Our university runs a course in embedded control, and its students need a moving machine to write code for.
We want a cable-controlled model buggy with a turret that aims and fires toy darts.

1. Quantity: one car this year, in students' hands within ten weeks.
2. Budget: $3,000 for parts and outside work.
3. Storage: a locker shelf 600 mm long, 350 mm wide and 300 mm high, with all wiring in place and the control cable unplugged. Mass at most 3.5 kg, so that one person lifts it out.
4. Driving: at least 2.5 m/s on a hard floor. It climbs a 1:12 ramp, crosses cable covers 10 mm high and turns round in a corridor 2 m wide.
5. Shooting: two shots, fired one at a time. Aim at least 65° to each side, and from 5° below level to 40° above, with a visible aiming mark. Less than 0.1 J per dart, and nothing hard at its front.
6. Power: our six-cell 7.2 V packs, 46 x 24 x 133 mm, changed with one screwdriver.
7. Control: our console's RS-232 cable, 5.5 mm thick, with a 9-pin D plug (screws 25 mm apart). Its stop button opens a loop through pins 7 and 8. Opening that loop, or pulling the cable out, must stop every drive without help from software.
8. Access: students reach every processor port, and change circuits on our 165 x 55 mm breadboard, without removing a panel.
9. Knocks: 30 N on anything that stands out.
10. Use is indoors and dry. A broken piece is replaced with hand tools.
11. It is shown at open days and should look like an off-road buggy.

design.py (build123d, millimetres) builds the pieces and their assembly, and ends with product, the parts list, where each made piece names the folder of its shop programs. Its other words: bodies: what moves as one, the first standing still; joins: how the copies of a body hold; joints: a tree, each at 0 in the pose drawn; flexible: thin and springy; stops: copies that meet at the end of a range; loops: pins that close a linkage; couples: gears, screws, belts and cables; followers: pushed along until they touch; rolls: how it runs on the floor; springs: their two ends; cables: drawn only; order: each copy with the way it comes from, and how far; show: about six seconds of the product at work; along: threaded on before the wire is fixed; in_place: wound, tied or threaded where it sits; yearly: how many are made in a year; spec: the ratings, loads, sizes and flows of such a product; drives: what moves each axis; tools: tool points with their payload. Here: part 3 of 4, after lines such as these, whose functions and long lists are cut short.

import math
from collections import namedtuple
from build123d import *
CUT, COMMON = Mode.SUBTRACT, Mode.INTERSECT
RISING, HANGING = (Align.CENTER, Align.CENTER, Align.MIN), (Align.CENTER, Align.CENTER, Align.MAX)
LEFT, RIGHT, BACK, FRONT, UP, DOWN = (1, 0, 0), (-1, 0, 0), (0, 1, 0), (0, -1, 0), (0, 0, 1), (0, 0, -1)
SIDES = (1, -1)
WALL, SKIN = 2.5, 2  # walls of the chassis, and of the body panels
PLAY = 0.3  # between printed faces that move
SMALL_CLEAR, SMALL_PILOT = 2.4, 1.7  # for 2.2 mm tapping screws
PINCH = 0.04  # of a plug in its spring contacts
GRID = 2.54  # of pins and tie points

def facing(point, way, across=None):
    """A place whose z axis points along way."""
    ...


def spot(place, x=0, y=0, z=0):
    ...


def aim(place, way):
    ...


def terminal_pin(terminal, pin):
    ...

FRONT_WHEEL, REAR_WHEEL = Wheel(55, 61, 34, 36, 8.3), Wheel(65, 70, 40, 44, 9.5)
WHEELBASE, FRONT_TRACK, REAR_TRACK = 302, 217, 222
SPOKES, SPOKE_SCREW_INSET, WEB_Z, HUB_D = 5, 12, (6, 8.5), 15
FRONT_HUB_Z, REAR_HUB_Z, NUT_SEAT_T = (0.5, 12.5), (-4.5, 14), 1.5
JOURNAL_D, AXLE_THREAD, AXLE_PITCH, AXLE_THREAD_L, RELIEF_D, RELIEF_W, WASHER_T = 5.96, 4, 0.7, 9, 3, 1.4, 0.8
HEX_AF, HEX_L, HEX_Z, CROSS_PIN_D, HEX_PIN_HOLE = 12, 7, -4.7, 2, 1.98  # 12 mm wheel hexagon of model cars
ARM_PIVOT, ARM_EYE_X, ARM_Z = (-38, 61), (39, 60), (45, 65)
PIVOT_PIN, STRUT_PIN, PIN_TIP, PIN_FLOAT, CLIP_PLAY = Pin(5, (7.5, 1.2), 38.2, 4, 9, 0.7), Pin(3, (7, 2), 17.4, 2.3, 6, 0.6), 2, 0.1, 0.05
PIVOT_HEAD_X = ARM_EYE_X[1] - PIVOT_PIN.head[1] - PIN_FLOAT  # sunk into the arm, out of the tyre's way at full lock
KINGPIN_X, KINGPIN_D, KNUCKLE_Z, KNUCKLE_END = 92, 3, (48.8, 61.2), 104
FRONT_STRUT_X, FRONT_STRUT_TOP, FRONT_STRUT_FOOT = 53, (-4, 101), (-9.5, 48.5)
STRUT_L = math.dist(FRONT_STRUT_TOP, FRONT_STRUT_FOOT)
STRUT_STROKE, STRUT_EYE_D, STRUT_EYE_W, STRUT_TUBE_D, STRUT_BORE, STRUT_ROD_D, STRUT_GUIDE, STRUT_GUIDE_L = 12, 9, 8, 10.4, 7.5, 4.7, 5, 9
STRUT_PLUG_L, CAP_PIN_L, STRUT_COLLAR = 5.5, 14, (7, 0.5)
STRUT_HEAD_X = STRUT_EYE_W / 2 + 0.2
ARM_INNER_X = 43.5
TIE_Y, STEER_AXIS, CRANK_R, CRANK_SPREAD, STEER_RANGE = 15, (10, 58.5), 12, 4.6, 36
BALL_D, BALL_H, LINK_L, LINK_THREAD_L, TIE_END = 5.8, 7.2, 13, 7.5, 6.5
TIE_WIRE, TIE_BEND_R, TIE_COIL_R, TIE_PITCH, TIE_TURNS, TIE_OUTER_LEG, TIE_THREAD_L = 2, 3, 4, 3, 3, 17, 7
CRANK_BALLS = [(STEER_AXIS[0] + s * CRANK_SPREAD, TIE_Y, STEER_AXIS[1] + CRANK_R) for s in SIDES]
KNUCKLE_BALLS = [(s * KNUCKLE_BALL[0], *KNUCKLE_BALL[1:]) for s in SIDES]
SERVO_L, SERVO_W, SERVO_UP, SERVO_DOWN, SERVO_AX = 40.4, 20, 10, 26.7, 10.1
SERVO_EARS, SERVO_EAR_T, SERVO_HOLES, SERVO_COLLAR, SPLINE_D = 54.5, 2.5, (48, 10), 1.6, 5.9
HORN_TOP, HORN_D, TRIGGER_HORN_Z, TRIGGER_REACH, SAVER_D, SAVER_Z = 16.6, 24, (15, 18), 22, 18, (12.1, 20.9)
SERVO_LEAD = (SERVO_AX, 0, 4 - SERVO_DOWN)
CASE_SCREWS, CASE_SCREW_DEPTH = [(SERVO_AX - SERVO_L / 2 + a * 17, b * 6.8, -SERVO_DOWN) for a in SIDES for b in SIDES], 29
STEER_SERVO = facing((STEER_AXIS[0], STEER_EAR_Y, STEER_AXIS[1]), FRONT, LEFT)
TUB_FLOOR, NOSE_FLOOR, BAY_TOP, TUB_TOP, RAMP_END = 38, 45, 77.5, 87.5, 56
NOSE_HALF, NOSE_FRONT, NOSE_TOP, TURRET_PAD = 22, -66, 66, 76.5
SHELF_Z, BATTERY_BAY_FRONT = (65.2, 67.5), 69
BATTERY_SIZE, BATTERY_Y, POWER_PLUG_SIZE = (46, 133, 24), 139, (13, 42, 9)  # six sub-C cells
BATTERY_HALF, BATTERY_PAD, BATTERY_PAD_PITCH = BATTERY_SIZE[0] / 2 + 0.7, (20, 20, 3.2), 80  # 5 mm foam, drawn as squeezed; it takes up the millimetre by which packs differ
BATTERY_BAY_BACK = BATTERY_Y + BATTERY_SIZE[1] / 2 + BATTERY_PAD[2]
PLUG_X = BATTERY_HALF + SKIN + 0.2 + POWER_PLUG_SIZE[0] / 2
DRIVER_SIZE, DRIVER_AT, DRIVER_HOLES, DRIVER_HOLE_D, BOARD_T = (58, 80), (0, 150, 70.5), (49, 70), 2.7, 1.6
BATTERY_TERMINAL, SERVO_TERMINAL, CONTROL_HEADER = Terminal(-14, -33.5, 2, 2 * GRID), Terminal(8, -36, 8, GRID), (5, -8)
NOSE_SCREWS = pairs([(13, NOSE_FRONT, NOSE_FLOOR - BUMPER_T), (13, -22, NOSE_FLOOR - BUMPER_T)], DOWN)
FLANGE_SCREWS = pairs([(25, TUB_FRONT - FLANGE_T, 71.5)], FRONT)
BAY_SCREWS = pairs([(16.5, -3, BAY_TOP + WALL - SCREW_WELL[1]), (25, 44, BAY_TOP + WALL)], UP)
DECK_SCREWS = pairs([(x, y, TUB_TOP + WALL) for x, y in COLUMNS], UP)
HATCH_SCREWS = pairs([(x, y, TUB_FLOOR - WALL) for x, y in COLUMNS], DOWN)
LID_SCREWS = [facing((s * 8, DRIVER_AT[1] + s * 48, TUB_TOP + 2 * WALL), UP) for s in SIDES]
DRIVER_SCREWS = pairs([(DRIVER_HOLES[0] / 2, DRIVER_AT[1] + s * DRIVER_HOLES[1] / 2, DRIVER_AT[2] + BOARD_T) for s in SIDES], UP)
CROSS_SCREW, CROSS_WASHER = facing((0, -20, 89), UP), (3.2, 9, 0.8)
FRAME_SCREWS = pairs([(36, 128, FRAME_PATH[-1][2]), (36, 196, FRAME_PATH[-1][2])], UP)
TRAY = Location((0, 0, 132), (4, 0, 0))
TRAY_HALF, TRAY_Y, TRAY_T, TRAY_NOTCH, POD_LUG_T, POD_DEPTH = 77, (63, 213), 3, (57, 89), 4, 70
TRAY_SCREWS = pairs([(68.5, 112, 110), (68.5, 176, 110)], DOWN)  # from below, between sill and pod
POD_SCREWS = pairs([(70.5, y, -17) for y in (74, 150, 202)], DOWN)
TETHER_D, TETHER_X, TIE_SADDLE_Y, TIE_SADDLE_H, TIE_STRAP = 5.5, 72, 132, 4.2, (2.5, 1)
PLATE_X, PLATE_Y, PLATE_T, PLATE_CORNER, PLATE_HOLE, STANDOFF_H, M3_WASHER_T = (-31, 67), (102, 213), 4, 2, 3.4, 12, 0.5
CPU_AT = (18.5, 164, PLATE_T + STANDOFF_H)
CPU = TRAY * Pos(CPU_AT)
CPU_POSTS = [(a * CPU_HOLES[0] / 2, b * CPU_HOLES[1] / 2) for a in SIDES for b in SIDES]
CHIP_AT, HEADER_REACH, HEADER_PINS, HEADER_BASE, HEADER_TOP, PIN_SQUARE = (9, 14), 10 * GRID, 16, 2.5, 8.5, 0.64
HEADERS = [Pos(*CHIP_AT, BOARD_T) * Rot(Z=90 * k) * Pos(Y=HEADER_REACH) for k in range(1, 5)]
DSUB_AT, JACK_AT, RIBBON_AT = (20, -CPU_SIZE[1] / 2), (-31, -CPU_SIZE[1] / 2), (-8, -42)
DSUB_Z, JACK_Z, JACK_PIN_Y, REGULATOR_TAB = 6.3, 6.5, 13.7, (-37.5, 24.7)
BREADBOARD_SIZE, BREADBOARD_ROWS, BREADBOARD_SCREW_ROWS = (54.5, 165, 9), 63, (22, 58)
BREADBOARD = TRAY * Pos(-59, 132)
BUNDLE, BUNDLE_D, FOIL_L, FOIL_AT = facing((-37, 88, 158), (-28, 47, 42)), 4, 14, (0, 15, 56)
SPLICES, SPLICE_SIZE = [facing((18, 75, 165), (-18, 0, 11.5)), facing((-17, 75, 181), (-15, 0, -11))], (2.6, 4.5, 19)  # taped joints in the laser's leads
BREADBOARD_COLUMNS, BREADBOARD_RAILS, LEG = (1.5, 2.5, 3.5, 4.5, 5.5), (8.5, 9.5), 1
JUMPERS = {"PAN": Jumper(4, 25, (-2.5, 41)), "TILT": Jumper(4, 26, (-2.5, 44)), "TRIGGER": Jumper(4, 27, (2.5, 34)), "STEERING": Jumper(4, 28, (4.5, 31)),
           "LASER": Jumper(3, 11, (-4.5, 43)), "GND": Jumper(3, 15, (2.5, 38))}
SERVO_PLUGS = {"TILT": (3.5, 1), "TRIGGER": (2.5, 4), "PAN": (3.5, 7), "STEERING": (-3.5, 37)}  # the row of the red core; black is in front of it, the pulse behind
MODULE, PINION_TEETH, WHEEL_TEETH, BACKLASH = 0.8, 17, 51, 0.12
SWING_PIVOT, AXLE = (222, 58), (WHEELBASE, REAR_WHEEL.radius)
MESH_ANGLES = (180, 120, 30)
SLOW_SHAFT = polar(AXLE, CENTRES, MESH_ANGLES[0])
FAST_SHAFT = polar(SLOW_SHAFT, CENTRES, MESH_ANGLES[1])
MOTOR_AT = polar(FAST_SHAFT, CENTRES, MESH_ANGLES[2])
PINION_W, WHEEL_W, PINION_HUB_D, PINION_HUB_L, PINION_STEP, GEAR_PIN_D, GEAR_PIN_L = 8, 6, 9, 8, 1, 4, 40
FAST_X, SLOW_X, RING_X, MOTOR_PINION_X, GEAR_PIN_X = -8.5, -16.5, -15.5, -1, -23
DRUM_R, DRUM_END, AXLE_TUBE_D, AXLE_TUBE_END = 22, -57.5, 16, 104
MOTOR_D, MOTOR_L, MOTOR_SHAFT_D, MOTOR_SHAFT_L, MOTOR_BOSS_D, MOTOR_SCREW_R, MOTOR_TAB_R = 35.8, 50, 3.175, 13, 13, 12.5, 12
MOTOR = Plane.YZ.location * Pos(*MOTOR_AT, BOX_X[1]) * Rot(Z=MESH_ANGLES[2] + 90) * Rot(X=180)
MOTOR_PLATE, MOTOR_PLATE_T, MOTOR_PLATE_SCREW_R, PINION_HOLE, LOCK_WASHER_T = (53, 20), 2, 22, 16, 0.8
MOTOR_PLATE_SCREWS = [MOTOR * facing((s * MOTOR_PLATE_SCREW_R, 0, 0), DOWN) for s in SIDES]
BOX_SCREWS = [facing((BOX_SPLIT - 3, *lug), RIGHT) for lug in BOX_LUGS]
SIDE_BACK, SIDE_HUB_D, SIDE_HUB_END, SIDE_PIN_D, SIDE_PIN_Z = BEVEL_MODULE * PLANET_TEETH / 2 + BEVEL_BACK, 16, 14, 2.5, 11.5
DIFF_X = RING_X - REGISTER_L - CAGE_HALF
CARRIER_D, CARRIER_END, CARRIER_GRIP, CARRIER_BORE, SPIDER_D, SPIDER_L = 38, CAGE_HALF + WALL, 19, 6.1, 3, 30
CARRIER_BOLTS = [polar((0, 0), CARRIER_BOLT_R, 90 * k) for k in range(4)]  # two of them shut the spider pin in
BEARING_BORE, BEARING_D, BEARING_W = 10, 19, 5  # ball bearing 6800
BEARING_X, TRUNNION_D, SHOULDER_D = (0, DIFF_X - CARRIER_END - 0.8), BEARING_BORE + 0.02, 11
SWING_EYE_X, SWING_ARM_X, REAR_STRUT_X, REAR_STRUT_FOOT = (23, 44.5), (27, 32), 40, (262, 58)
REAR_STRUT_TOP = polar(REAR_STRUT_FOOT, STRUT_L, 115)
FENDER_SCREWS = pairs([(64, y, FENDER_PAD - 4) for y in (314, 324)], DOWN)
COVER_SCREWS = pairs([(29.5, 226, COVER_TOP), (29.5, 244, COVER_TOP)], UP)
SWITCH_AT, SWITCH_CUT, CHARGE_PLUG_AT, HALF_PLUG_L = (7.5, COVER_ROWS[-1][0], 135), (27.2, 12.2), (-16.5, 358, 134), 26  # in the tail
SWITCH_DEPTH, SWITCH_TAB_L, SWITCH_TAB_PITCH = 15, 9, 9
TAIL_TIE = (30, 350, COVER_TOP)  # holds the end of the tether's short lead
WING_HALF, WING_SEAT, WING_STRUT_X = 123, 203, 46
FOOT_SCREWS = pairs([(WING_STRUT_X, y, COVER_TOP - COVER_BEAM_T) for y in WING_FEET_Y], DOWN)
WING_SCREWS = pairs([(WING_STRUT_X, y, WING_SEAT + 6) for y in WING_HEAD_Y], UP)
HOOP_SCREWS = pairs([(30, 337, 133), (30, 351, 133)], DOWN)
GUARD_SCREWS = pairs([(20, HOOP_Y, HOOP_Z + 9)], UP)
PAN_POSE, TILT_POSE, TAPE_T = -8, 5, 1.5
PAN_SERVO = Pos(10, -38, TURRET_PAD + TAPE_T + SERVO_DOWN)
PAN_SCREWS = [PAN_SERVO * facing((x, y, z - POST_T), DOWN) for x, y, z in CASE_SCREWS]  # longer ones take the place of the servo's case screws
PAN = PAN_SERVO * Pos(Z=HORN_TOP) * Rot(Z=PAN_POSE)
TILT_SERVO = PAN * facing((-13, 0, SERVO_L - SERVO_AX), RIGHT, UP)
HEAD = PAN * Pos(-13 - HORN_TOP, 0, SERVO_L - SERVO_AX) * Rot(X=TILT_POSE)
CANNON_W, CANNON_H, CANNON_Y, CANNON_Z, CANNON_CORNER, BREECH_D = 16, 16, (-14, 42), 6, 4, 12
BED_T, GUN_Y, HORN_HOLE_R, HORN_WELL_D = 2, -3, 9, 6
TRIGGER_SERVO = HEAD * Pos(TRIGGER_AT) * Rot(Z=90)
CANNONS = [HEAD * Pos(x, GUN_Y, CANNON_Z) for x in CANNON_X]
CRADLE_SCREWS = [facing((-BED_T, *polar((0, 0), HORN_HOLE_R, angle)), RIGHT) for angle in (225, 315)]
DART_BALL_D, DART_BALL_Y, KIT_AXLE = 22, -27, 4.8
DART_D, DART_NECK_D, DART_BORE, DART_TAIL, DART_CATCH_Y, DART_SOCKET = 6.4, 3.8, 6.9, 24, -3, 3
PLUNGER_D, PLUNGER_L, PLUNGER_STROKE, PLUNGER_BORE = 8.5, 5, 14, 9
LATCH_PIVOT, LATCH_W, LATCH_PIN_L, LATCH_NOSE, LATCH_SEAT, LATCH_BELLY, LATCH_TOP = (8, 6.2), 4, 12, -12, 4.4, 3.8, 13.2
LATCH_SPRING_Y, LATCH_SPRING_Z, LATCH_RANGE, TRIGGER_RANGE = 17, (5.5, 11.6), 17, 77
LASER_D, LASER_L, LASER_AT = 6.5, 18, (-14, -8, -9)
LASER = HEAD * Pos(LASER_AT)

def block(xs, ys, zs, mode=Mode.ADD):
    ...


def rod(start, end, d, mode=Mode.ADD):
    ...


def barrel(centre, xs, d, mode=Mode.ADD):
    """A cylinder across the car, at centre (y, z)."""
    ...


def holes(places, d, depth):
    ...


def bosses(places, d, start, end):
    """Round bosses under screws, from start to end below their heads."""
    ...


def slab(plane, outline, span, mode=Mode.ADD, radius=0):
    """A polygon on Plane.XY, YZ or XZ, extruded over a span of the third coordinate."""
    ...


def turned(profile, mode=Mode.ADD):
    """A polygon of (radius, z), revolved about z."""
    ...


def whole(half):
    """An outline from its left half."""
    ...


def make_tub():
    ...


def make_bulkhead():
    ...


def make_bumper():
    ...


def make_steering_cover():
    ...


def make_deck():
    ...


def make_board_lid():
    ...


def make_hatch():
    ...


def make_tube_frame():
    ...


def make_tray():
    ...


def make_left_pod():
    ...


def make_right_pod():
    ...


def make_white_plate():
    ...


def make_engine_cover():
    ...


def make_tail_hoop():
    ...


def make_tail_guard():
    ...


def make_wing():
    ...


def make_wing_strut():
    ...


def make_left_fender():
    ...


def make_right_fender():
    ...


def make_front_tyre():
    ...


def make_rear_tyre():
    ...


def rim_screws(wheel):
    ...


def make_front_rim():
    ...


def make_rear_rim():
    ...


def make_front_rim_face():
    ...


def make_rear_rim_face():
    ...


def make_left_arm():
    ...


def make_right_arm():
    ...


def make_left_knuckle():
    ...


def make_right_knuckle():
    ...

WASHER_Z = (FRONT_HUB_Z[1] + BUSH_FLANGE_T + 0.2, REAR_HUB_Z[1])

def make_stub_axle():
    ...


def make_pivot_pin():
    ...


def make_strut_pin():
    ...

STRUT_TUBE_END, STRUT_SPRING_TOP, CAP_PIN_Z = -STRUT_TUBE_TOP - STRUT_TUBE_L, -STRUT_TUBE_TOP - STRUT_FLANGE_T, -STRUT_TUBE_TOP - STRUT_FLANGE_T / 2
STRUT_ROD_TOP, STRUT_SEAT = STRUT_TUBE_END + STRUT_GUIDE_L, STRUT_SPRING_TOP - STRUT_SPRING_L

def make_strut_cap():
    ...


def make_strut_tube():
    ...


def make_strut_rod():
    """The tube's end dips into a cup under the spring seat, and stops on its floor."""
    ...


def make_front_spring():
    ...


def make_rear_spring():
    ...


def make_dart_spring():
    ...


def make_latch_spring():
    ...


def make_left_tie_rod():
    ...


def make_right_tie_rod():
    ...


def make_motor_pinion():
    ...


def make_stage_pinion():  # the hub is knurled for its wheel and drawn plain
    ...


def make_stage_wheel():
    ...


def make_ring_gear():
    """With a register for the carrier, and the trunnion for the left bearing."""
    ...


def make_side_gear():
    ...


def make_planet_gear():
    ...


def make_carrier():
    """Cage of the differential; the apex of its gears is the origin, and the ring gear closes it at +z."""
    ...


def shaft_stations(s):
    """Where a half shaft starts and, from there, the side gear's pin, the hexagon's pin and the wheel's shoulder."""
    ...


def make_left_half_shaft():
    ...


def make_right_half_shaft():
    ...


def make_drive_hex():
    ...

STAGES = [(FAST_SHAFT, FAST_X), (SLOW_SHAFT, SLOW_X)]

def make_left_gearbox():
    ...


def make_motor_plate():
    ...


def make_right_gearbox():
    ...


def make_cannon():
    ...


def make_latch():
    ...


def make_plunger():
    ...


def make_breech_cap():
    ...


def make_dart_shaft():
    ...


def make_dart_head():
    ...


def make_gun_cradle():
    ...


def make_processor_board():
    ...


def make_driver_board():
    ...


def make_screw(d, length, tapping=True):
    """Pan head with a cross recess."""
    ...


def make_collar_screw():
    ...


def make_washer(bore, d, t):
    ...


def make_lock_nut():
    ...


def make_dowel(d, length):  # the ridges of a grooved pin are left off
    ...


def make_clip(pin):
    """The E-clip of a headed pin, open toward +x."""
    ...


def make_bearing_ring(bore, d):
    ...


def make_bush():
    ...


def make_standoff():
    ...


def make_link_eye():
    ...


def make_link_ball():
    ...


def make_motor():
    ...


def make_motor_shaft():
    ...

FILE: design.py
def make_servo_case(far_ear=True, own_screws=True):
    """Standard servo, 48 x 10 mm between the ear holes; the far ear is snipped short where it is in the way."""
    mid, far = SERVO_AX - SERVO_L / 2, SERVO_AX - SERVO_L
    with BuildPart() as case:
        block((far, SERVO_AX), (-SERVO_W / 2, SERVO_W / 2), (-SERVO_DOWN, SERVO_UP))
        slab(Plane.XZ, [(far, SERVO_UP - 3), (far + 4, SERVO_UP - 3), (far + 4, SERVO_UP), (far, SERVO_UP)], (-SERVO_W, SERVO_W), CUT)
        fillet(case.edges().filter_by(Axis.Z).filter_by(lambda e: e.length > 20), 1.5)
        chamfer(case.edges().group_by(Axis.Z)[0], 0.8)
        for z in (-3.5, 3 - SERVO_DOWN):  # seams between lid, middle and floor
            with BuildSketch(Plane.XY.offset(z)):
                with Locations((mid, 0)):
                    Rectangle(SERVO_L + 1, SERVO_W + 1)
                    RectangleRounded(SERVO_L - 0.5, SERVO_W - 0.5, 1.3, mode=CUT)
            extrude(amount=0.3, mode=CUT)
        for s in SIDES:
            root, tip = mid + s * (SERVO_L / 2 - 1), mid + s * SERVO_EARS / 2
            slab(Plane.XY, [(root, -9), (tip, -9), (tip, 9), (root, 9)], (0, SERVO_EAR_T), radius=1.5)
            slab(Plane.XZ, [(root, SERVO_EAR_T), (tip, SERVO_EAR_T), (root, SERVO_EAR_T + 3)], (-0.75, 0.75))
            with Locations((mid + s * SERVO_HOLES[0] / 2, 0)), GridLocations(0, SERVO_HOLES[1], 1, 2):
                Cylinder(2.2, 8, mode=CUT)
                with Locations((s * 3, 0)):
                    Box(4, 2.4, 8, mode=CUT)
        if not far_ear:
            block((far - SERVO_W, far - 2.8), (-SERVO_W, SERVO_W), (0, SERVO_UP), CUT)
        rod((0, 0, SERVO_UP), (0, 0, SERVO_UP + SERVO_COLLAR), 14)
        rod((far + 6, 0, SERVO_UP - 3), (far + 6, 0, SERVO_UP), 11)  # cover of the first gear
        block((far + 5, -9), (-8, 8), (SERVO_UP, SERVO_UP + 0.6))  # label field
        holes([Pos(Z=SERVO_UP + SERVO_COLLAR)], SPLINE_D + 0.1, 8)
        wells = [facing(at, DOWN) for at in CASE_SCREWS]
        holes(wells, 4, 1.4)
        if own_screws:
            bosses(wells, 3.4, 0.2, 1.4)
            with Locations(*wells), PolarLocations(0, 2, 0, 180):
                Box(2, 0.5, 1.8, mode=CUT)
        else:
            holes(wells, 2, CASE_SCREW_DEPTH)
        with Locations(SERVO_LEAD):
            Box(2, 5.5, 3)  # grommet of the lead
    return case.part


def servo_spline():  # drawn plain and in one with its horn
    rod((0, 0, SERVO_UP + SERVO_COLLAR - 7.8), (0, 0, SERVO_UP + SERVO_COLLAR + 1), SPLINE_D)


def make_disc_output():
    with BuildPart() as output:
        servo_spline()
        turned([(0, SERVO_UP + SERVO_COLLAR + 0.4), (4.5, SERVO_UP + SERVO_COLLAR + 0.4), (4.5, HORN_TOP - 2.4), (HORN_D / 2 - 0.6, HORN_TOP - 2.4), (HORN_D / 2, HORN_TOP - 1.6), (HORN_D / 2, HORN_TOP), (HORN_WELL_D / 2, HORN_TOP), (HORN_WELL_D / 2, HORN_TOP - 1), (0, HORN_TOP - 1)])
        with Locations((0, 0, HORN_TOP)), PolarLocations(HORN_HOLE_R, 4, 45):
            Hole(0.75)
    return output.part


def make_arm_output():
    with BuildPart() as output:
        servo_spline()
        rod((0, 0, SERVO_UP + SERVO_COLLAR + 0.4), (0, 0, TRIGGER_HORN_Z[1]), 9)
        slab(Plane.XY, [(5, -5.5), (5, 5.5), (-4, 5.5), (-TRIGGER_REACH, 2.5), (-TRIGGER_REACH, -2.5), (-4, -5.5)], TRIGGER_HORN_Z, radius=2)
        holes([Pos(Z=TRIGGER_HORN_Z[1])], SMALL_PILOT, 8)
    return output.part


def make_saver_output():  # a sprung saver, bought apart from the servo and drawn rigid
    low, high = SAVER_Z
    with BuildPart() as output:
        servo_spline()
        rod((0, 0, low), (0, 0, high), SAVER_D)
        slab(Plane.XY, whole([(6, 4), (CRANK_SPREAD + 3, CRANK_R - 1), (CRANK_SPREAD + 3, CRANK_R + 3)]), (high - 7, high), radius=1.5)
        with BuildSketch(Plane.XY.offset(high)):  # gap behind the C spring
            Circle(7.4)
            Circle(6.4, mode=CUT)
            Rectangle(4, SAVER_D, mode=CUT)
            Circle(2.6)
        extrude(amount=-2, mode=CUT)
        holes([Pos(s * CRANK_SPREAD, CRANK_R, high) for s in SIDES], SMALL_PILOT, 7)
    return output.part


def make_tape():
    with BuildPart() as tape:
        Box(22, SERVO_W, TAPE_T, align=RISING)
    return tape.part


def make_battery_pad():
    with BuildPart() as pad:
        Box(*BATTERY_PAD, align=RISING)
    return pad.part


def make_cable_tie():
    (w, t), r = TIE_STRAP, TETHER_D / 2
    with BuildPart() as strap:
        with BuildSketch(Plane.XZ):
            for grow, mode in ((t, Mode.ADD), (0, CUT)):
                with Locations((0, TIE_SADDLE_H + r)):
                    Circle(r + grow, mode=mode)
                    Rectangle(2 * (r + grow), TIE_SADDLE_H + r + grow - t - 1, align=(Align.CENTER, Align.MAX), mode=mode)
        extrude(amount=w / 2, both=True)
        with Locations((0, 0, TIE_SADDLE_H + TETHER_D + t / 2)):
            Box(5, 4.7, 3.6, align=RISING)
    return strap.part


def make_laser():
    with BuildPart() as laser:
        Cylinder(LASER_D / 2, LASER_L)
        holes([Pos(Z=LASER_L / 2)], 3, 1.5)
    return laser.part


def make_battery():
    w, length, h = BATTERY_SIZE
    with BuildPart() as battery:
        with BuildSketch(Plane.XZ):
            RectangleRounded(w, h, 10.5)
        extrude(amount=length / 2, both=True)
    return battery.part


def make_power_plug(length):
    w, _, h = POWER_PLUG_SIZE
    with BuildPart() as plug:
        Box(w, length, h)
        with Locations((0, length / 2, 0), (0, -length / 2, 0)), GridLocations(6, 0, 2, 1):
            Box(4, 3, 4, mode=CUT)
        block((-2, 2), (-8, 6), (h / 2, h / 2 + 2))  # latch
    return plug.part


def make_switch_housing():
    length, width = (size - PLAY for size in SWITCH_CUT)
    with BuildPart() as housing:
        Box(31, 14, 2, align=RISING)
        chamfer(housing.edges().group_by(Axis.Z)[-1], 0.5)
        Box(length, width, SWITCH_DEPTH, align=HANGING)
        for s in SIDES:  # snap wedges
            slab(Plane.XZ, [(s * (length / 2 - 0.05), -SKIN + 0.6), (s * (length / 2 + 0.75), -SKIN - 0.4), (s * (length / 2 - 0.05), -8)], (-3, 3))
        block((-12.4, 12.4), (-5.15, 5.15), (-5.6, 2), CUT)
        rod((0, -5.6, 1), (0, 5.6, 1), 1.3, CUT)
        with Locations((0, 0, -SWITCH_DEPTH)), GridLocations(SWITCH_TAB_PITCH, 0, 3, 1):
            Box(0.8, 6.3, SWITCH_TAB_L, align=HANGING)
    return housing.part


def make_switch_rocker():
    with BuildPart() as rocker:
        slab(Plane.XZ, [(-11.6, -2.6), (11.8, 0.9), (10.8, 6.2), (0, 2.3), (-11.8, 2.3)], (-5, 5))
        rod((0, -5.55, 1), (0, 5.55, 1), 1.2)
    return rocker.part


def tie_point(column, row):
    """A place on the breadboard's face, in pitches from its centre line and from its front row."""
    return Pos(column * GRID, (row - BREADBOARD_ROWS // 2) * GRID, BREADBOARD_SIZE[2])


def make_breadboard():  # spring strips inside join each half row and each supply strip; they are left out
    w, length, h = BREADBOARD_SIZE
    points = [(c, row) for c in BREADBOARD_COLUMNS for row in range(BREADBOARD_ROWS)] + [(c, row) for c in BREADBOARD_RAILS for row in range(2, BREADBOARD_ROWS - 2) if row % 6 != 1]
    with BuildPart() as breadboard:
        Box(w, length, h, align=RISING)
        with Locations((0, 0, h)):
            Box(2.6, length - 6, 5, mode=CUT)
            with GridLocations(14 * GRID, 0, 2, 1):  # seams of the supply strips
                Box(0.6, length, 2, mode=CUT)
        with Locations((-w / 2, 0, 0)), GridLocations(0, length - 12, 1, 2):
            Box(3.6, 4, 5, align=RISING)  # dovetail tabs
        with Locations(*(tie_point(s * c, row) for c, row in points for s in SIDES)):
            Box(LEG, LEG, 5, align=HANGING, mode=CUT)
        holes([tie_point(0, row) for row in BREADBOARD_SCREW_ROWS], SMALL_CLEAR, BREADBOARD_SIZE[2])
    return breadboard.part


def legs(points):
    with Locations(*((x * GRID, y * GRID, 1) for x, y in points)):
        Box(LEG + PINCH, LEG, 5, align=HANGING)


def make_end_tape():
    with BuildPart() as tape:
        slab(Plane.YZ, [(0, 0), (2, 0), (2, 0.3), (-0.3, 0.3), (-0.3, -BREADBOARD_SIZE[2]), (0, -BREADBOARD_SIZE[2])], (-26, 6))
    return tape.part


def make_capacitor():
    with BuildPart() as capacitor:
        rod((0, GRID / 2, 1), (0, GRID / 2, 17), 8)
        fillet(capacitor.edges().filter_by(GeomType.CIRCLE), 0.8)
        legs([(0, 0), (0, 1)])
    return capacitor.part


def make_regulator():
    with BuildPart() as regulator:
        block((-2.2, 2.2), (-5, 5), (1, 11))
        block((0.9, 2.2), (-5, 5), (11, 18))
        barrel((0, 14.8), (0, 3), 3.6, CUT)
        legs([(0, -1), (0, 0), (0, 1)])
    return regulator.part


def make_small_part(w, h):
    """A disc capacitor, or a resistor that stands on end, on two neighbouring rows."""
    with BuildPart() as part:
        slab(Plane.YZ, [(GRID / 2 + a * 2.2, z) for a, z in ((-1, 0.8), (1, 0.8), (1, h), (-1, h))], (-w / 2, w / 2), radius=1)
        legs([(0, 0), (0, 1)])
    return part.part


def make_dip_chip():
    with BuildPart() as chip:
        block((-4.4, 4.4), (-1, 8.6), (0.8, 4.2))
        chamfer(chip.edges().group_by(Axis.Z)[-1], 0.8)
        legs([(s * 1.5, k) for s in SIDES for k in range(4)])
    return chip.part


def make_lead_plug(ways):
    with BuildPart() as plug:
        Box(2.4, ways * GRID - 0.14, 13, align=RISING)
        legs([(0, k - (ways - 1) / 2) for k in range(ways)])
    return plug.part


def make_jumper_socket():
    with BuildPart() as socket:
        Box(2.4, 2.4, 14, align=RISING)
        Box(PIN_SQUARE - PINCH, PIN_SQUARE, 7, align=RISING, mode=CUT)
    return socket.part


def make_header():
    with BuildPart() as header:
        Box(HEADER_PINS * GRID, 2 * GRID, HEADER_BASE, align=RISING)
        with GridLocations(GRID, GRID, HEADER_PINS, 2):
            Box(PIN_SQUARE, PIN_SQUARE, HEADER_TOP, align=RISING)
    return header.part


def make_ribbon_header():
    with BuildPart() as header:
        Box(20.3, 8.9, 8.9, align=RISING)
        with Locations((0, 0, HEADER_BASE)):
            Box(17.6, 6.4, 8.9, align=RISING, mode=CUT)
        block((-2.25, 2.25), (-5, 0), (HEADER_BASE, 9), CUT)  # keyway
        with GridLocations(GRID, GRID, 5, 2):
            Box(PIN_SQUARE, PIN_SQUARE, HEADER_TOP, align=RISING)
    return header.part


def make_ribbon_plug():
    with BuildPart() as plug:
        Box(17.2, 6, 10.5, align=RISING)
        block((-1.9, 1.9), (-3.9, -3), (0, 6))  # key
        with GridLocations(GRID, GRID, 5, 2):
            Box(PIN_SQUARE - PINCH, PIN_SQUARE, 7, align=RISING, mode=CUT)
    return plug.part


def d_shell(grow, span, mode=Mode.ADD):
    """The D of a DE-9 connector, 16.4 x 7.9 mm."""
    slab(Plane.XZ, whole([(7.6 + grow, DSUB_Z - 3.95 - grow), (8.9 + grow, DSUB_Z + 3.95 + grow)]), span, mode, 2)


def make_dsub_socket(posts=True):
    with BuildPart() as socket:
        block((-15.4, 15.4), (-0.8, 12), (0, 12.5))
        d_shell(0, (-6.8, -0.8))
        if posts:
            with Locations((0, 0, DSUB_Z)), GridLocations(25, 0, 2, 1):  # 4-40 jack posts, 25 mm apart
                rod((0, -0.8, 0), (0, -5.6, 0), 4.8)
    return socket.part


def make_dsub_plug():
    with BuildPart() as plug:
        block((-15.4, 15.4), (-8, -7), (0.1, 12.5))
        d_shell(0.6, (-7, -1))
        d_shell(-PINCH / 2, (-6.8, -1), CUT)
        d_shell(1.2, (-11, -8))
    return plug.part


def make_dsub_boot():
    with BuildPart() as boot:
        for y, w, h in ((-11, 22, 12), (-21, 19, 11), (-30, 10, 9), (-40, 7, 7)):
            with BuildSketch(Plane.XZ.offset(-y)):
                with Locations((0, DSUB_Z)):
                    RectangleRounded(w, h, 3)
        loft()
    return boot.part


def make_lead_boot():
    """With the first stretch of the short lead, where the tie holds it."""
    with BuildPart() as boot:
        add(make_dsub_boot())
        rod((0, -39, DSUB_Z), (0, -53, DSUB_Z), TETHER_D)
    return boot.part


def make_jack():
    with BuildPart() as jack:
        block((-4.5, 4.5), (0, 14), (0, 11))
        rod((0, 0, JACK_Z), (0, 10, JACK_Z), 5.5 - PINCH, CUT)
    return jack.part

def make_jack_plug():
    with BuildPart() as plug:
        turned([(0, -9.5), (2.75, -9.5), (2.75, 0.5), (4.8, 0.5), (4.8, 14), (3.2, 18), (2.6, 26), (0, 26)])
    return plug.part


def make_foil_wrap():
    with BuildPart() as wrap:
        for k, (z, r) in enumerate(((0, 3.6), (2.5, 6.4), (5.5, 5.4), (8.5, 6.8), (11.5, 5.6), (FOIL_L, 3.4))):
            with BuildSketch(Plane.XY.offset(z)):
                RegularPolygon(r, 7, rotation=k % 2 * 22)
        loft(ruled=True)
        Hole(BUNDLE_D / 2)
    return wrap.part


def make_test_clip():
    with BuildPart() as clip:
        turned([(0, 0), (5, 0), (7, 2), (7, 16), (4.5, 18), (4.5, 21), (6, 22), (6, 25), (4.8, 26), (5.5, 30), (5, 46), (2.5, 52), (0, 52)])
    return clip.part


# ---------------------------------------------------------------- where the pieces stand

HANDS = ("left", "right")
FRONT_WHEELS = [facing((s * FRONT_TRACK / 2, 0, FRONT_WHEEL.radius), (s, 0, 0), DOWN) for s in SIDES]
REAR_WHEELS = [facing((s * REAR_TRACK / 2, *AXLE), (s, 0, 0), DOWN) for s in SIDES]
STRUTS = [facing((s * x, *top), (0, top[0] - foot[0], top[1] - foot[1]), LEFT)
          for x, top, foot in ((FRONT_STRUT_X, FRONT_STRUT_TOP, FRONT_STRUT_FOOT), (REAR_STRUT_X, REAR_STRUT_TOP, REAR_STRUT_FOOT)) for s in SIDES]
# A pin's x axis is the way that its clip is pushed on
STRUT_PINS = [facing(spot(strut, s * STRUT_HEAD_X), (s, 0, 0), DOWN) for strut, s in zip(STRUTS, 2 * SIDES)]
STRUT_PINS += [facing((s * x, *foot), (s * way, 0, 0), UP) for x, foot, way in ((ARM_INNER_X, FRONT_STRUT_FOOT, -1), (REAR_STRUT_X + STRUT_HEAD_X, REAR_STRUT_FOOT, 1)) for s in SIDES]
PIVOT_PINS = [facing((s * x, *pivot), (s, 0, 0), UP) for x, pivot in ((PIVOT_HEAD_X, ARM_PIVOT), (SWING_EYE_X[1] + PIN_FLOAT, SWING_PIVOT)) for s in SIDES]
TIE_WAYS = [(Vector(a) - Vector(b)).normalized() for a, b in zip(CRANK_BALLS, KNUCKLE_BALLS)]
TIE_UPS = [way.cross(Vector(0, -s, 0)) for way, s in zip(TIE_WAYS, SIDES)]
TIE_RODS = [facing(KNUCKLE_BALLS[0], BACK, TIE_WAYS[0]), facing(KNUCKLE_BALLS[1], TIE_UPS[1], TIE_WAYS[1])]
LINK_EYES = [facing(ball, up, way) for ball, up, way in zip(KNUCKLE_BALLS, TIE_UPS, TIE_WAYS)] + [facing(ball, FRONT, -way) for ball, way in zip(CRANK_BALLS, TIE_WAYS)]
LINK_BALLS = [Pos(ball) for ball in KNUCKLE_BALLS] + [facing(ball, FRONT) for ball in CRANK_BALLS]
DIFF = [facing((DIFF_X, *AXLE), (s, 0, 0), DOWN) for s in SIDES]
SHAFTS = [facing((s * shaft_stations(s)[0], *AXLE), (s, 0, 0), DOWN) for s in SIDES]
BEARINGS = [facing((x, *AXLE), (s, 0, 0)) for x, s in zip(BEARING_X, SIDES)]
SWITCH = facing(SWITCH_AT, BACK, LEFT)
BATTERY_AT = (0, BATTERY_Y, SHELF_Z[0] - BATTERY_SIZE[2] / 2)
BATTERY_PADS = [*(Pos(0, BATTERY_Y + s * BATTERY_PAD_PITCH / 2, TUB_FLOOR) for s in SIDES), facing((0, BATTERY_BAY_BACK, BATTERY_AT[2]), FRONT, LEFT)]
BATTERY_PLUG = facing((PLUG_X, BATTERY_Y, SHELF_Z[0] - POWER_PLUG_SIZE[2] / 2), DOWN, LEFT)
CHARGE_PLUG, FEED_PLUG = Pos(CHARGE_PLUG_AT), Pos(-111, 284, 151) * Rot(Z=-12) * Rot(X=-20)
TEST_CLIP = facing((-58, 283, 198), (0.15, -1, -0.3))
DSUB, JACK = (CPU * Pos(*at, BOARD_T) for at in (DSUB_AT, JACK_AT))
TAIL_JOINT = Pos(TAIL_TIE[0], TAIL_TIE[1] + 47, TAIL_TIE[2] + TIE_SADDLE_H + TETHER_D / 2 - DSUB_Z) * Rot(Z=180)  # where the tether parts from the car's short lead
RIBBON_ENDS = [CPU * Pos(*RIBBON_AT, BOARD_T), Pos(DRIVER_AT) * Pos(*CONTROL_HEADER, BOARD_T)]
JUMPER_SOCKETS = {name: CPU * HEADERS[header - 1] * Pos(((HEADER_PINS + 1) / 2 - math.ceil(pin / 2)) * GRID, (pin % 2 - 0.5) * GRID, HEADER_BASE) for name, (header, pin, _) in JUMPERS.items()}
CAPACITORS, REGULATORS, LASER_SWITCH = [(-3.5, 53), (1.5, 13)], [(1.5, 18), (4.5, 45)], (0, 25)
INPUT_CAPACITORS, PULL_DOWN = [(4.5, 18), (1.5, 45)], (3.5, 26)
BREADBOARD_SCREWS = [BREADBOARD * tie_point(0, row) for row in BREADBOARD_SCREW_ROWS]


def on_shaft(centre, x, angle):
    return Plane.YZ.location * Pos(*centre, x) * Rot(Z=angle)


def meshing(line, wheel_angle):
    """The turn of a pinion that lies toward line from its wheel."""
    return line + 180 + 180 / PINION_TEETH - (wheel_angle - line) * WHEEL_TEETH / PINION_TEETH


def swing_to_stop(pivot, top, foot):
    """How far an arm turns until its strut is shut."""
    a, b = math.dist(pivot, top), math.dist(pivot, foot)
    spread = [math.acos((a * a + b * b - c * c) / (2 * a * b)) for c in (STRUT_L, STRUT_L - STRUT_STROKE)]
    return round(math.degrees(spread[0] - spread[1]), 2)


if __name__ == "__main__":
    screw, long_screw, small_screw, link_screw = make_screw(2.9, 9.5), make_screw(2.9, 13), make_screw(2.2, 9.5), make_screw(2.2, 13)
    short_screw, machine_screw, plate_screw, cage_screw = make_screw(2.2, 6.5), make_screw(3, 6, False), make_screw(3, 12, False), make_screw(2.2, 25)
    board_screw, lock_washer, latch_pin = make_screw(3, 8, False), make_washer(3.1, 6.2, LOCK_WASHER_T), make_dowel(CROSS_PIN_D, LATCH_PIN_L)
    bush, nut, washer, small_washer = make_bush(), make_lock_nut(), make_washer(4.3, 9, WASHER_T), make_washer(3.2, 7, M3_WASHER_T)
    pivot_clip, strut_clip, strut_screw, pan_screw = make_clip(PIVOT_PIN), make_clip(STRUT_PIN), make_collar_screw(), make_screw(2, 30, False)
    inner_ring, outer_ring = make_bearing_ring(BEARING_BORE, 12.9), make_bearing_ring(13.3, BEARING_D)
    cap_pin, side_gear_pin = make_dowel(CROSS_PIN_D, CAP_PIN_L), make_dowel(SIDE_PIN_D, SIDE_HUB_D)
    kingpin, gear_pin, small_pin = make_dowel(KINGPIN_D, 20), make_dowel(GEAR_PIN_D, GEAR_PIN_L), make_dowel(CROSS_PIN_D, 10)
    front_tyre, front_rim, front_face = make_front_tyre(), make_front_rim(), make_front_rim_face()
    rear_tyre, rear_rim, rear_face = make_rear_tyre(), make_rear_rim(), make_rear_rim_face()
    stub_axle, pivot_pin, strut_pin, drive_hex = make_stub_axle(), make_pivot_pin(), make_strut_pin(), make_drive_hex()
    strut_cap, strut_tube, strut_rod, front_spring, rear_spring = make_strut_cap(), make_strut_tube(), make_strut_rod(), make_front_spring(), make_rear_spring()
    link_eye, link_ball, wing_strut, battery_pad = make_link_eye(), make_link_ball(), make_wing_strut(), make_battery_pad()
    stage_pinion, stage_wheel, side_gear, planet_gear = make_stage_pinion(), make_stage_wheel(), make_side_gear(), make_planet_gear()
    snipped_case, disc_output, half_plug, splice = make_servo_case(far_ear=False), make_disc_output(), make_power_plug(HALF_PLUG_L), make_washer(*SPLICE_SIZE)
    cannon, latch, plunger, breech_cap, dart_shaft, dart_head = make_cannon(), make_latch(), make_plunger(), make_breech_cap(), make_dart_shaft(), make_dart_head()
    dart_spring, latch_spring, standoff, header, jumper_socket = make_dart_spring(), make_latch_spring(), make_standoff(), make_header(), make_jumper_socket()
    capacitor, regulator, servo_plug, lead_plug, foil_wrap = make_capacitor(), make_regulator(), make_lead_plug(3), make_lead_plug(1), make_foil_wrap()
    ribbon_header, ribbon_plug, input_capacitor = make_ribbon_header(), make_ribbon_plug(), make_small_part(2.4, 6)
    tether_plug, tether_boot, breadboard_screw, cable_tie = make_dsub_plug(), make_dsub_boot(), make_screw(2.2, 16), make_cable_tie()
    assembly = Compound(children=[
        Location() * make_tub(),  # Tub-1
        Location() * make_bulkhead(),  # Bulkhead-1
        Location() * make_bumper(),  # Bumper-1
        *[place * long_screw for place in NOSE_SCREWS],  # Nose screw
        *[place * long_screw for place in FLANGE_SCREWS],  # Flange screw
        Location() * make_steering_cover(),  # Steering cover-1
        *[place * screw for place in BAY_SCREWS],  # Steering cover screw
        Location() * make_deck(),  # Deck-1
        *[place * screw for place in DECK_SCREWS],  # Deck screw
        Location() * make_board_lid(),  # Board lid-1
        *[place * screw for place in LID_SCREWS],  # Lid screw
        Location() * make_hatch(),  # Hatch-1
        *[place * battery_pad for place in BATTERY_PADS],  # Battery pad
        *[place * screw for place in HATCH_SCREWS],  # Hatch screw
        Pos(BATTERY_AT) * make_battery(),  # Battery-1
        BATTERY_PLUG * make_power_plug(POWER_PLUG_SIZE[1]),  # Battery plug-1
        SWITCH * make_switch_housing(),  # Switch housing-1
        SWITCH * make_switch_rocker(),  # Switch rocker-1
        CHARGE_PLUG * half_plug,  # Charge plug-1
        Pos(DRIVER_AT) * make_driver_board(),  # Driver board-1
        *[place * short_screw for place in DRIVER_SCREWS],  # Driver screw
        Location() * make_tube_frame(),  # Tube frame-1
        CROSS_SCREW * make_washer(*CROSS_WASHER),  # Cross washer-1
        *[place * long_screw for place in [*FRAME_SCREWS, CROSS_SCREW * Pos(Z=CROSS_WASHER[2])]],  # Frame screw
        TRAY * make_tray(),  # Tray-1
        *[place * long_screw for place in TRAY_SCREWS],  # Tray screw
        *[place * cable_tie for place in (TRAY * Pos(TETHER_X, TIE_SADDLE_Y), Pos(TAIL_TIE))],  # Cable tie
        TRAY * make_left_pod(),  # Left pod-1
        TRAY * make_right_pod(),  # Right pod-1
        *[TRAY * place * long_screw for place in POD_SCREWS],  # Pod screw
        Location() * make_engine_cover(),  # Engine cover-1
        *[place * long_screw for place in COVER_SCREWS],  # Engine cover screw
        Location() * make_tail_hoop(),  # Tail hoop-1
        *[place * long_screw for place in HOOP_SCREWS],  # Hoop screw
        Location() * make_tail_guard(),  # Tail guard-1
        *[place * screw for place in GUARD_SCREWS],  # Guard screw
        *[Pos(X=s * WING_STRUT_X) * wing_strut for s in SIDES],  # Wing strut
        *[place * long_screw for place in FOOT_SCREWS],  # Foot screw
        Location() * make_wing(),  # Wing-1
        *[place * long_screw for place in WING_SCREWS],  # Wing screw
        Location() * make_left_arm(),  # Left arm-1
        Location() * make_right_arm(),  # Right arm-1
        *[place * pivot_pin for place in PIVOT_PINS],  # Pivot pin
        *[place * Pos(Z=-PIVOT_PIN.grip - PIVOT_PIN.clip_t) * pivot_clip for place in PIVOT_PINS],  # Pivot clip
        Location() * make_left_knuckle(),  # Left knuckle-1
        Location() * make_right_knuckle(),  # Right knuckle-1
        *[Pos(s * KINGPIN_X, 0, ARM_Z[0]) * kingpin for s in SIDES],  # Kingpin
        *[place * Pos(Z=KNUCKLE_END - FRONT_TRACK / 2) * stub_axle for place in FRONT_WHEELS],  # Stub axle
        *[place * strut_cap for place in STRUTS],  # Strut cap
        *[place * strut_tube for place in STRUTS],  # Strut tube
        *[place * strut_rod for place in STRUTS],  # Strut rod
        *[place * Pos(Z=STRUT_ROD_TOP) * strut_screw for place in STRUTS],  # Strut screw
        *[place * facing((0, -CAP_PIN_L / 2, CAP_PIN_Z), BACK) * cap_pin for place in STRUTS],  # Cap pin
        *[place * Pos(Z=STRUT_SEAT) * front_spring for place in STRUTS[:2]],  # Front spring
        *[place * Pos(Z=STRUT_SEAT) * rear_spring for place in STRUTS[2:]],  # Rear spring
        *[place * strut_pin for place in STRUT_PINS],  # Strut pin
        *[place * Pos(Z=-STRUT_PIN.grip - STRUT_PIN.clip_t) * strut_clip for place in STRUT_PINS],  # Strut clip
        STEER_SERVO * make_servo_case(),  # Steering servo-1
        STEER_SERVO * make_saver_output(),  # Servo saver-1
        TIE_RODS[0] * make_left_tie_rod(),  # Left tie rod-1
        TIE_RODS[1] * make_right_tie_rod(),  # Right tie rod-1
        *[place * link_eye for place in LINK_EYES],  # Link eye
        *[place * link_ball for place in LINK_BALLS],  # Link ball
        *[place * Pos(Z=BALL_H / 2) * link_screw for place in LINK_BALLS],  # Link screw
        *[place * front_tyre for place in FRONT_WHEELS],  # Front tyre
        *[place * front_rim for place in FRONT_WHEELS],  # Front rim
        *[place * front_face for place in FRONT_WHEELS],  # Front rim face
        *[place * facing((0, 0, z), way) * bush for place in FRONT_WHEELS for z, way in zip(FRONT_HUB_Z, (DOWN, UP))],  # Wheel bush
        *[place * rear_tyre for place in REAR_WHEELS],  # Rear tyre
        *[place * rear_rim for place in REAR_WHEELS],  # Rear rim
        *[place * rear_face for place in REAR_WHEELS],  # Rear rim face
        *[place * at * small_screw for places, wheel in ((FRONT_WHEELS, FRONT_WHEEL), (REAR_WHEELS, REAR_WHEEL)) for place in places for at in rim_screws(wheel)],  # Rim screw
        *[place * Pos(Z=z) * washer for places, z in zip((FRONT_WHEELS, REAR_WHEELS), WASHER_Z) for place in places],  # Axle washer
        *[place * Pos(Z=z + WASHER_T) * nut for places, z in zip((FRONT_WHEELS, REAR_WHEELS), WASHER_Z) for place in places],  # Axle nut
        Location() * make_left_gearbox(),  # Left gearbox-1
        Location() * make_right_gearbox(),  # Right gearbox-1
        *[place * screw for place in BOX_SCREWS],  # Gearbox screw
        *[facing((s * AXLE_TUBE_END, *AXLE), (s, 0, 0)) * bush for s in SIDES],  # Axle bush
        *[place * inner_ring for place in BEARINGS],  # Bearing inner ring
        *[place * outer_ring for place in BEARINGS],  # Bearing outer ring
        MOTOR * make_motor(),  # Motor-1
        MOTOR * make_motor_shaft(),  # Motor shaft-1
        MOTOR * make_motor_plate(),  # Motor plate-1
        *[MOTOR * Pos(s * MOTOR_SCREW_R, 0, MOTOR_PLATE_T) * lock_washer for s in SIDES],  # Motor washer
        *[MOTOR * Pos(s * MOTOR_SCREW_R, 0, MOTOR_PLATE_T + LOCK_WASHER_T) * machine_screw for s in SIDES],  # Motor screw
        *[place * screw for place in MOTOR_PLATE_SCREWS],  # Motor plate screw
        on_shaft(MOTOR_AT, MOTOR_PINION_X, meshing(MESH_ANGLES[2], MESH_ANGLES[2])) * make_motor_pinion(),  # Motor pinion-1
        *[on_shaft(centre, GEAR_PIN_X, 0) * gear_pin for centre, x in STAGES],  # Gear pin
        on_shaft(FAST_SHAFT, FAST_X, meshing(MESH_ANGLES[1], MESH_ANGLES[1])) * stage_pinion,  # Stage pinion-1
        on_shaft(SLOW_SHAFT, SLOW_X, meshing(MESH_ANGLES[0], 270)) * stage_pinion,  # Stage pinion-2
        *[on_shaft(centre, x + PINION_W + PINION_STEP, angle) * stage_wheel for (centre, x), angle in zip(STAGES, MESH_ANGLES[:0:-1])],  # Stage wheel
        on_shaft(AXLE, RING_X, 270) * make_ring_gear(),  # Ring gear-1
        DIFF[0] * make_carrier(),  # Carrier-1
        *[DIFF[0] * facing((x, y, RING_X - DIFF_X - CARRIER_GRIP), DOWN) * cage_screw for x, y in CARRIER_BOLTS],  # Carrier screw
        DIFF[0] * facing((-SPIDER_L / 2, 0, 0), LEFT) * make_dowel(SPIDER_D, SPIDER_L),  # Spider pin-1
        *[facing((DIFF_X, *AXLE), way, LEFT) * planet_gear for way in (UP, DOWN)],  # Planet gear
        *[place * side_gear for place in DIFF],  # Side gear
        SHAFTS[0] * make_left_half_shaft(),  # Left half shaft-1
        SHAFTS[1] * make_right_half_shaft(),  # Right half shaft-1
        *[place * facing((0, -SIDE_HUB_D / 2, SIDE_PIN_Z), BACK) * side_gear_pin for place in DIFF],  # Side gear pin
        *[place * Pos(Z=HEX_Z) * drive_hex for place in REAR_WHEELS],  # Drive hex
        *[place * facing((0, -5, HEX_Z + HEX_L / 2), BACK) * small_pin for place in REAR_WHEELS],  # Cross pin
        Location() * make_left_fender(),  # Left fender-1
        Location() * make_right_fender(),  # Right fender-1
        *[place * long_screw for place in FENDER_SCREWS],  # Fender screw
        Pos(0, PAN_SERVO.position.Y, TURRET_PAD) * make_tape(),  # Servo tape-1
        PAN_SERVO * make_servo_case(own_screws=False),  # Pan servo-1
        *[place * pan_screw for place in PAN_SCREWS],  # Pan screw
        PAN_SERVO * Rot(Z=PAN_POSE) * disc_output,  # Disc horn-1
        TILT_SERVO * snipped_case,  # Head servo-1
        TILT_SERVO * Rot(Z=-TILT_POSE) * disc_output,  # Tilt horn-1
        HEAD * make_gun_cradle(),  # Gun cradle-1
        *[HEAD * place * short_screw for place in CRADLE_SCREWS],  # Cradle screw
        TRIGGER_SERVO * snipped_case,  # Head servo-2
        TRIGGER_SERVO * make_arm_output(),  # Trigger horn-1
        TRIGGER_SERVO * Pos(Z=TRIGGER_HORN_Z[1]) * short_screw,  # Horn screw-1
        *[place * cannon for place in CANNONS],  # Cannon
        *[place * latch for place in CANNONS],  # Latch
        *[place * facing((-LATCH_PIN_L / 2, *LATCH_PIVOT), LEFT) * latch_pin for place in CANNONS],  # Latch pin
        *[place * Pos(0, LATCH_SPRING_Y, LATCH_SPRING_Z[0]) * latch_spring for place in CANNONS],  # Latch spring
        *[place * facing((0, DART_TAIL, 0), BACK) * plunger for place in CANNONS],  # Plunger
        *[place * facing((0, DART_TAIL + PLUNGER_L, 0), BACK) * dart_spring for place in CANNONS],  # Dart spring
        *[place * facing((0, CANNON_Y[1], 0), BACK) * breech_cap for place in CANNONS],  # Breech cap
        *[place * facing((0, 0, 0), BACK) * dart_shaft for place in CANNONS],  # Dart shaft
        *[place * facing((0, DART_BALL_Y, 0), BACK) * dart_head for place in CANNONS],  # Dart head
        LASER * facing((0, 0, 0), FRONT) * make_laser(),  # Laser-1
        TRAY * make_white_plate(),  # White plate-1
        *[CPU * Pos(x, y, -STANDOFF_H) * standoff for x, y in CPU_POSTS],  # Standoff
        *[CPU * Pos(x, y, z) * small_washer for z in (-CPU_AT[2] - TRAY_T - M3_WASHER_T, BOARD_T) for x, y in CPU_POSTS],  # Nylon washer
        *[CPU * facing((x, y, -CPU_AT[2] - TRAY_T - M3_WASHER_T), DOWN) * plate_screw for x, y in CPU_POSTS],  # Plate screw
        CPU * make_processor_board(),  # Processor board-1
        *[CPU * Pos(x, y, BOARD_T + M3_WASHER_T) * board_screw for x, y in CPU_POSTS],  # Board screw
        *[CPU * place * header for place in HEADERS],  # Pin header
        *[place * jumper_socket for place in JUMPER_SOCKETS.values()],  # Jumper socket
        *[place * ribbon_header for place in RIBBON_ENDS],  # Ribbon header
        *[place * Pos(Z=HEADER_BASE) * ribbon_plug for place in RIBBON_ENDS],  # Ribbon plug
        DSUB * make_dsub_socket(),  # Serial socket-1
        *[place * tether_plug for place in (DSUB, TAIL_JOINT)],  # Tether plug
        *[place * tether_boot for place in (DSUB, TAIL_JOINT)],  # Tether boot
        TAIL_JOINT * make_dsub_socket(posts=False),  # Lead socket-1
        TAIL_JOINT * Pos(Y=1) * Rot(Z=180) * make_lead_boot(),  # Lead boot-1
        JACK * make_jack(),  # Supply jack-1
        JACK * facing((0, 0, JACK_Z), FRONT) * make_jack_plug(),  # Supply plug-1
        BREADBOARD * make_breadboard(),  # Breadboard-1
        *[place * breadboard_screw for place in BREADBOARD_SCREWS],  # Breadboard screw
        BREADBOARD * Pos(0, -BREADBOARD_SIZE[1] / 2, BREADBOARD_SIZE[2]) * make_end_tape(),  # End tape-1
        *[BREADBOARD * tie_point(*at) * capacitor for at in CAPACITORS],  # Capacitor
        *[BREADBOARD * tie_point(*at) * regulator for at in REGULATORS],  # Regulator
        BREADBOARD * tie_point(*LASER_SWITCH) * make_dip_chip(),  # Laser driver-1
        *[BREADBOARD * tie_point(*at) * input_capacitor for at in INPUT_CAPACITORS],  # Input capacitor
        BREADBOARD * tie_point(*PULL_DOWN) * make_small_part(2.2, 8),  # Resistor-1
        *[BREADBOARD * tie_point(*at) * servo_plug for at in SERVO_PLUGS.values()],  # Servo plug
        *[BREADBOARD * tie_point(*wire.tie) * lead_plug for wire in JUMPERS.values()],  # Lead plug
        *[BUNDLE * Pos(Z=z) * Rot(Z=2 * z) * foil_wrap for z in FOIL_AT],  # Foil wrap
        BUNDLE * Pos(Z=FOIL_AT[1] + FOIL_L + 1) * make_washer(BUNDLE_D, 5.6, FOIL_AT[2] - FOIL_AT[1] - FOIL_L - 2),  # Tape wrap-1
        SPLICES[0] * splice,  # Black splice-1
        SPLICES[1] * splice,  # Red splice-1
        FEED_PLUG * half_plug,  # Feed plug-1
        TEST_CLIP * make_test_clip(),  # Test clip-1
    ])


# ---------------------------------------------------------------- the product


def copies(name, count, first=1):
    return [f"{name}-{k}" for k in range(first, first + count)]


def made(name, finish, material="PA12", **more):
    return {name: {"folder": name.lower().replace(" ", "_"), "material": material, "finish": finish, **more}}


def each(names, **entry):
    return {name: dict(entry) for name in names}


def thread(male, d, pitch, start, end):
    return {"male": male, "d": d, "pitch": pitch, "from": list(start), "to": list(end)}


def put(names, way=UP, travel=40, **more):
    return {"put": [names] if isinstance(names, str) else names, "from": list(way), "travel": travel, **more}


def group(name, *steps):
    return {"group": name, "steps": list(steps)}


def hinge(name, on, moves, at, axis, **more):
    return {"name": name, "type": "hinge", "on": on, "moves": moves, "at": list(at), "axis": list(axis), **more}


def slide(name, on, moves, at, axis, travel, **more):
    return {"name": name, "type": "slide", "on": on, "moves": moves, "at": list(at), "axis": list(axis), "range": [0, travel], **more}


def lead(d, colour, *points):
    """A cable through points (body, place) or (body, place, direction); without one it runs smoothly between its neighbours."""
    through = []
    for k, (body, at, *way) in enumerate(points):
        chords = [(Vector(b[1]) - Vector(a[1])).normalized() for a, b in zip(points[max(k - 1, 0):], points[max(k - 1, 0) + 1:k + 2])]
        along = (Vector(way[0]) if way else sum(chords, Vector())).normalized()
        through.append([body, [round(v, 2) for v in at], [round(v, 3) for v in along]])
    return {"d": d, "finish": colour if colour == "chrome" else f"{colour} plastic", "through": through}


def strands(d, colours, spread, *points):
    """Wires side by side along one way."""
    return [lead(d, colour, *((body, tuple(Vector(at) + Vector(spread) * (k - (len(colours) - 1) / 2)), *way) for body, at, *way in points)) for k, colour in enumerate(colours)]


def via(body, place, at, way=None):
    return (body, spot(place, *at), aim(place, way)) if way else (body, spot(place, *at))


def car(at, way=None):
    return via("frame", Location(), at, way)


def pole(terminal, pin, way):
    """A mouth of a terminal on the driver board."""
    x, y = terminal_pin(terminal, pin)
    return via("frame", Pos(DRIVER_AT), (x, y + math.copysign(0.8 * terminal.pitch, y), BOARD_T + terminal.pitch), way)


def switch_tab(k, way):
    """The charging, the common or the running tab."""
    return via("frame", SWITCH, (k * SWITCH_TAB_PITCH, 0, -SWITCH_DEPTH - SWITCH_TAB_L), way)


def tie(column, row, height=0, way=None):
    return via("frame", BREADBOARD * tie_point(column, row), (0, 0, height), way)


BLACK, SILVER, CHAMPAGNE = "black plastic", "#c4c7cb paint", "#a9a48c paint"
SERVO, BALL_LINK = "hobby servo standard 43 g, plastic gears, 5 V, 0.3 N m", "model-car ball link M2, ball 5.8, bore 2.3"
MOTOR_UNIT, SWITCH_UNIT = "small brushed DC motor 540, 7.2 V, 16000 rpm", "automotive rocker switch 31 x 14, cut-out 27.2 x 12.2, 1-pole changeover, 25 A at 12 V DC"
SERVO_WIRES = ("black", "red", "yellow")
SERVO_TORQUE, SERVO_SPEED = {"rated": 0.15, "peak": 0.3}, 315
KNOCK = 30  # newtons, on whatever stands out
RATIO = WHEEL_TEETH / PINION_TEETH
FRONT_SWING, REAR_SWING = swing_to_stop(ARM_PIVOT, FRONT_STRUT_TOP, FRONT_STRUT_FOOT), swing_to_stop(SWING_PIVOT, REAR_STRUT_TOP, REAR_STRUT_FOOT)
CORNERS = ["front left", "front right", "rear left", "rear right"]
SPRUNG = ["left arm", "right arm", "rear axle", "rear axle"]
AT_RIDE_HEIGHT = {"left arm": 0, "right arm": 0, "rear swing": 0}
STRUT_SPRINGS = copies("Front spring", 2) + copies("Rear spring", 2)
BREADBOARD_PARTS = [*copies("Capacitor", 2), *copies("Input capacitor", 2), *copies("Regulator", 2), "Laser driver-1", "Resistor-1"]
BREADBOARD_PLUGS = copies("Servo plug", len(SERVO_PLUGS)) + copies("Lead plug", len(JUMPERS))
TRAY_UP, HEAD_UP, HEAD_FRONT, HEAD_BACK, HEAD_RIGHT = aim(TRAY, UP), aim(HEAD, UP), aim(HEAD, FRONT), aim(HEAD, BACK), aim(HEAD, RIGHT)
PAN_AXIS, TILT_AXIS = (spot(PAN), UP), (spot(HEAD), aim(HEAD, LEFT))


def axle_thread(shoulder):
    return [thread(True, AXLE_THREAD, AXLE_PITCH, (0, 0, shoulder + RELIEF_W), (0, 0, shoulder + AXLE_THREAD_L))]


def tie_threads(span):
    return [thread(True, TIE_WIRE, 0.4, (a, 0, 0), (b, 0, 0)) for a, b in ((TIE_END, TIE_END + TIE_THREAD_L), (span - TIE_END, span - TIE_END - TIE_THREAD_L))]

def wheel_copies(end, k):
    return [f"{end} tyre-{k % 2 + 1}", f"{end} rim-{k % 2 + 1}", f"{end} rim face-{k % 2 + 1}", *copies("Rim screw", SPOKES, SPOKES * k + 1)]


def wheel_steps(end, k):
    tyre, rim, face, *screws = wheel_copies(end, k)
    out, inward = (SIDES[k % 2], 0, 0), (-SIDES[k % 2], 0, 0)
    bushes = [put(f"Wheel bush-{2 * k + 1}", inward, 45), put(f"Wheel bush-{2 * k + 2}", out, 20)] if end == "Front" else []
    return group(f"{CORNERS[k]} wheel", put(rim), *bushes, put(tyre, out, 75), put(face, out, 30), put(screws, inward, 60))


def strut_steps(k):
    up, n = aim(STRUTS[k], UP), k + 1
    return group(f"{CORNERS[k]} strut", put(f"Strut rod-{n}"), put(STRUT_SPRINGS[k], up), put(f"Strut tube-{n}", up), put(f"Strut screw-{n}", up, 35), put(f"Strut cap-{n}", up, 10),
                 put(f"Cap pin-{n}", aim(STRUTS[k], FRONT), 20))


def corner_steps(k):
    """A front arm with its knuckle and strut."""
    hand, n, out, inward = HANDS[k].title(), k + 1, (SIDES[k], 0, 0), (-SIDES[k], 0, 0)
    return [group(f"{hand} corner", put(f"{hand} arm-1"), put(f"{hand} knuckle-1", BACK, 20), put(f"Stub axle-{n}", out, 20), put(f"Kingpin-{n}", UP, 25),
                  put(f"@{CORNERS[k]} strut", aim(STRUTS[k], UP), 25), put(f"Strut pin-{n + 4}", inward, 25), put(f"Strut clip-{n + 4}", DOWN, 10)),
            put(f"@{hand} corner", out, 40), put([f"Pivot pin-{n}", f"Strut pin-{n}"], out, 45), put(f"Pivot clip-{n}", DOWN, 25), put(f"Strut clip-{n}", UP, 10)]


def tie_steps(k):
    hand, way = HANDS[k].title(), TIE_WAYS[k]
    return group(f"{hand} tie", put(f"{hand} tie rod-1"), put([f"Link eye-{k + 1}", f"Link ball-{k + 1}"], -way, 12), put([f"Link eye-{k + 3}", f"Link ball-{k + 3}"], way, 12))
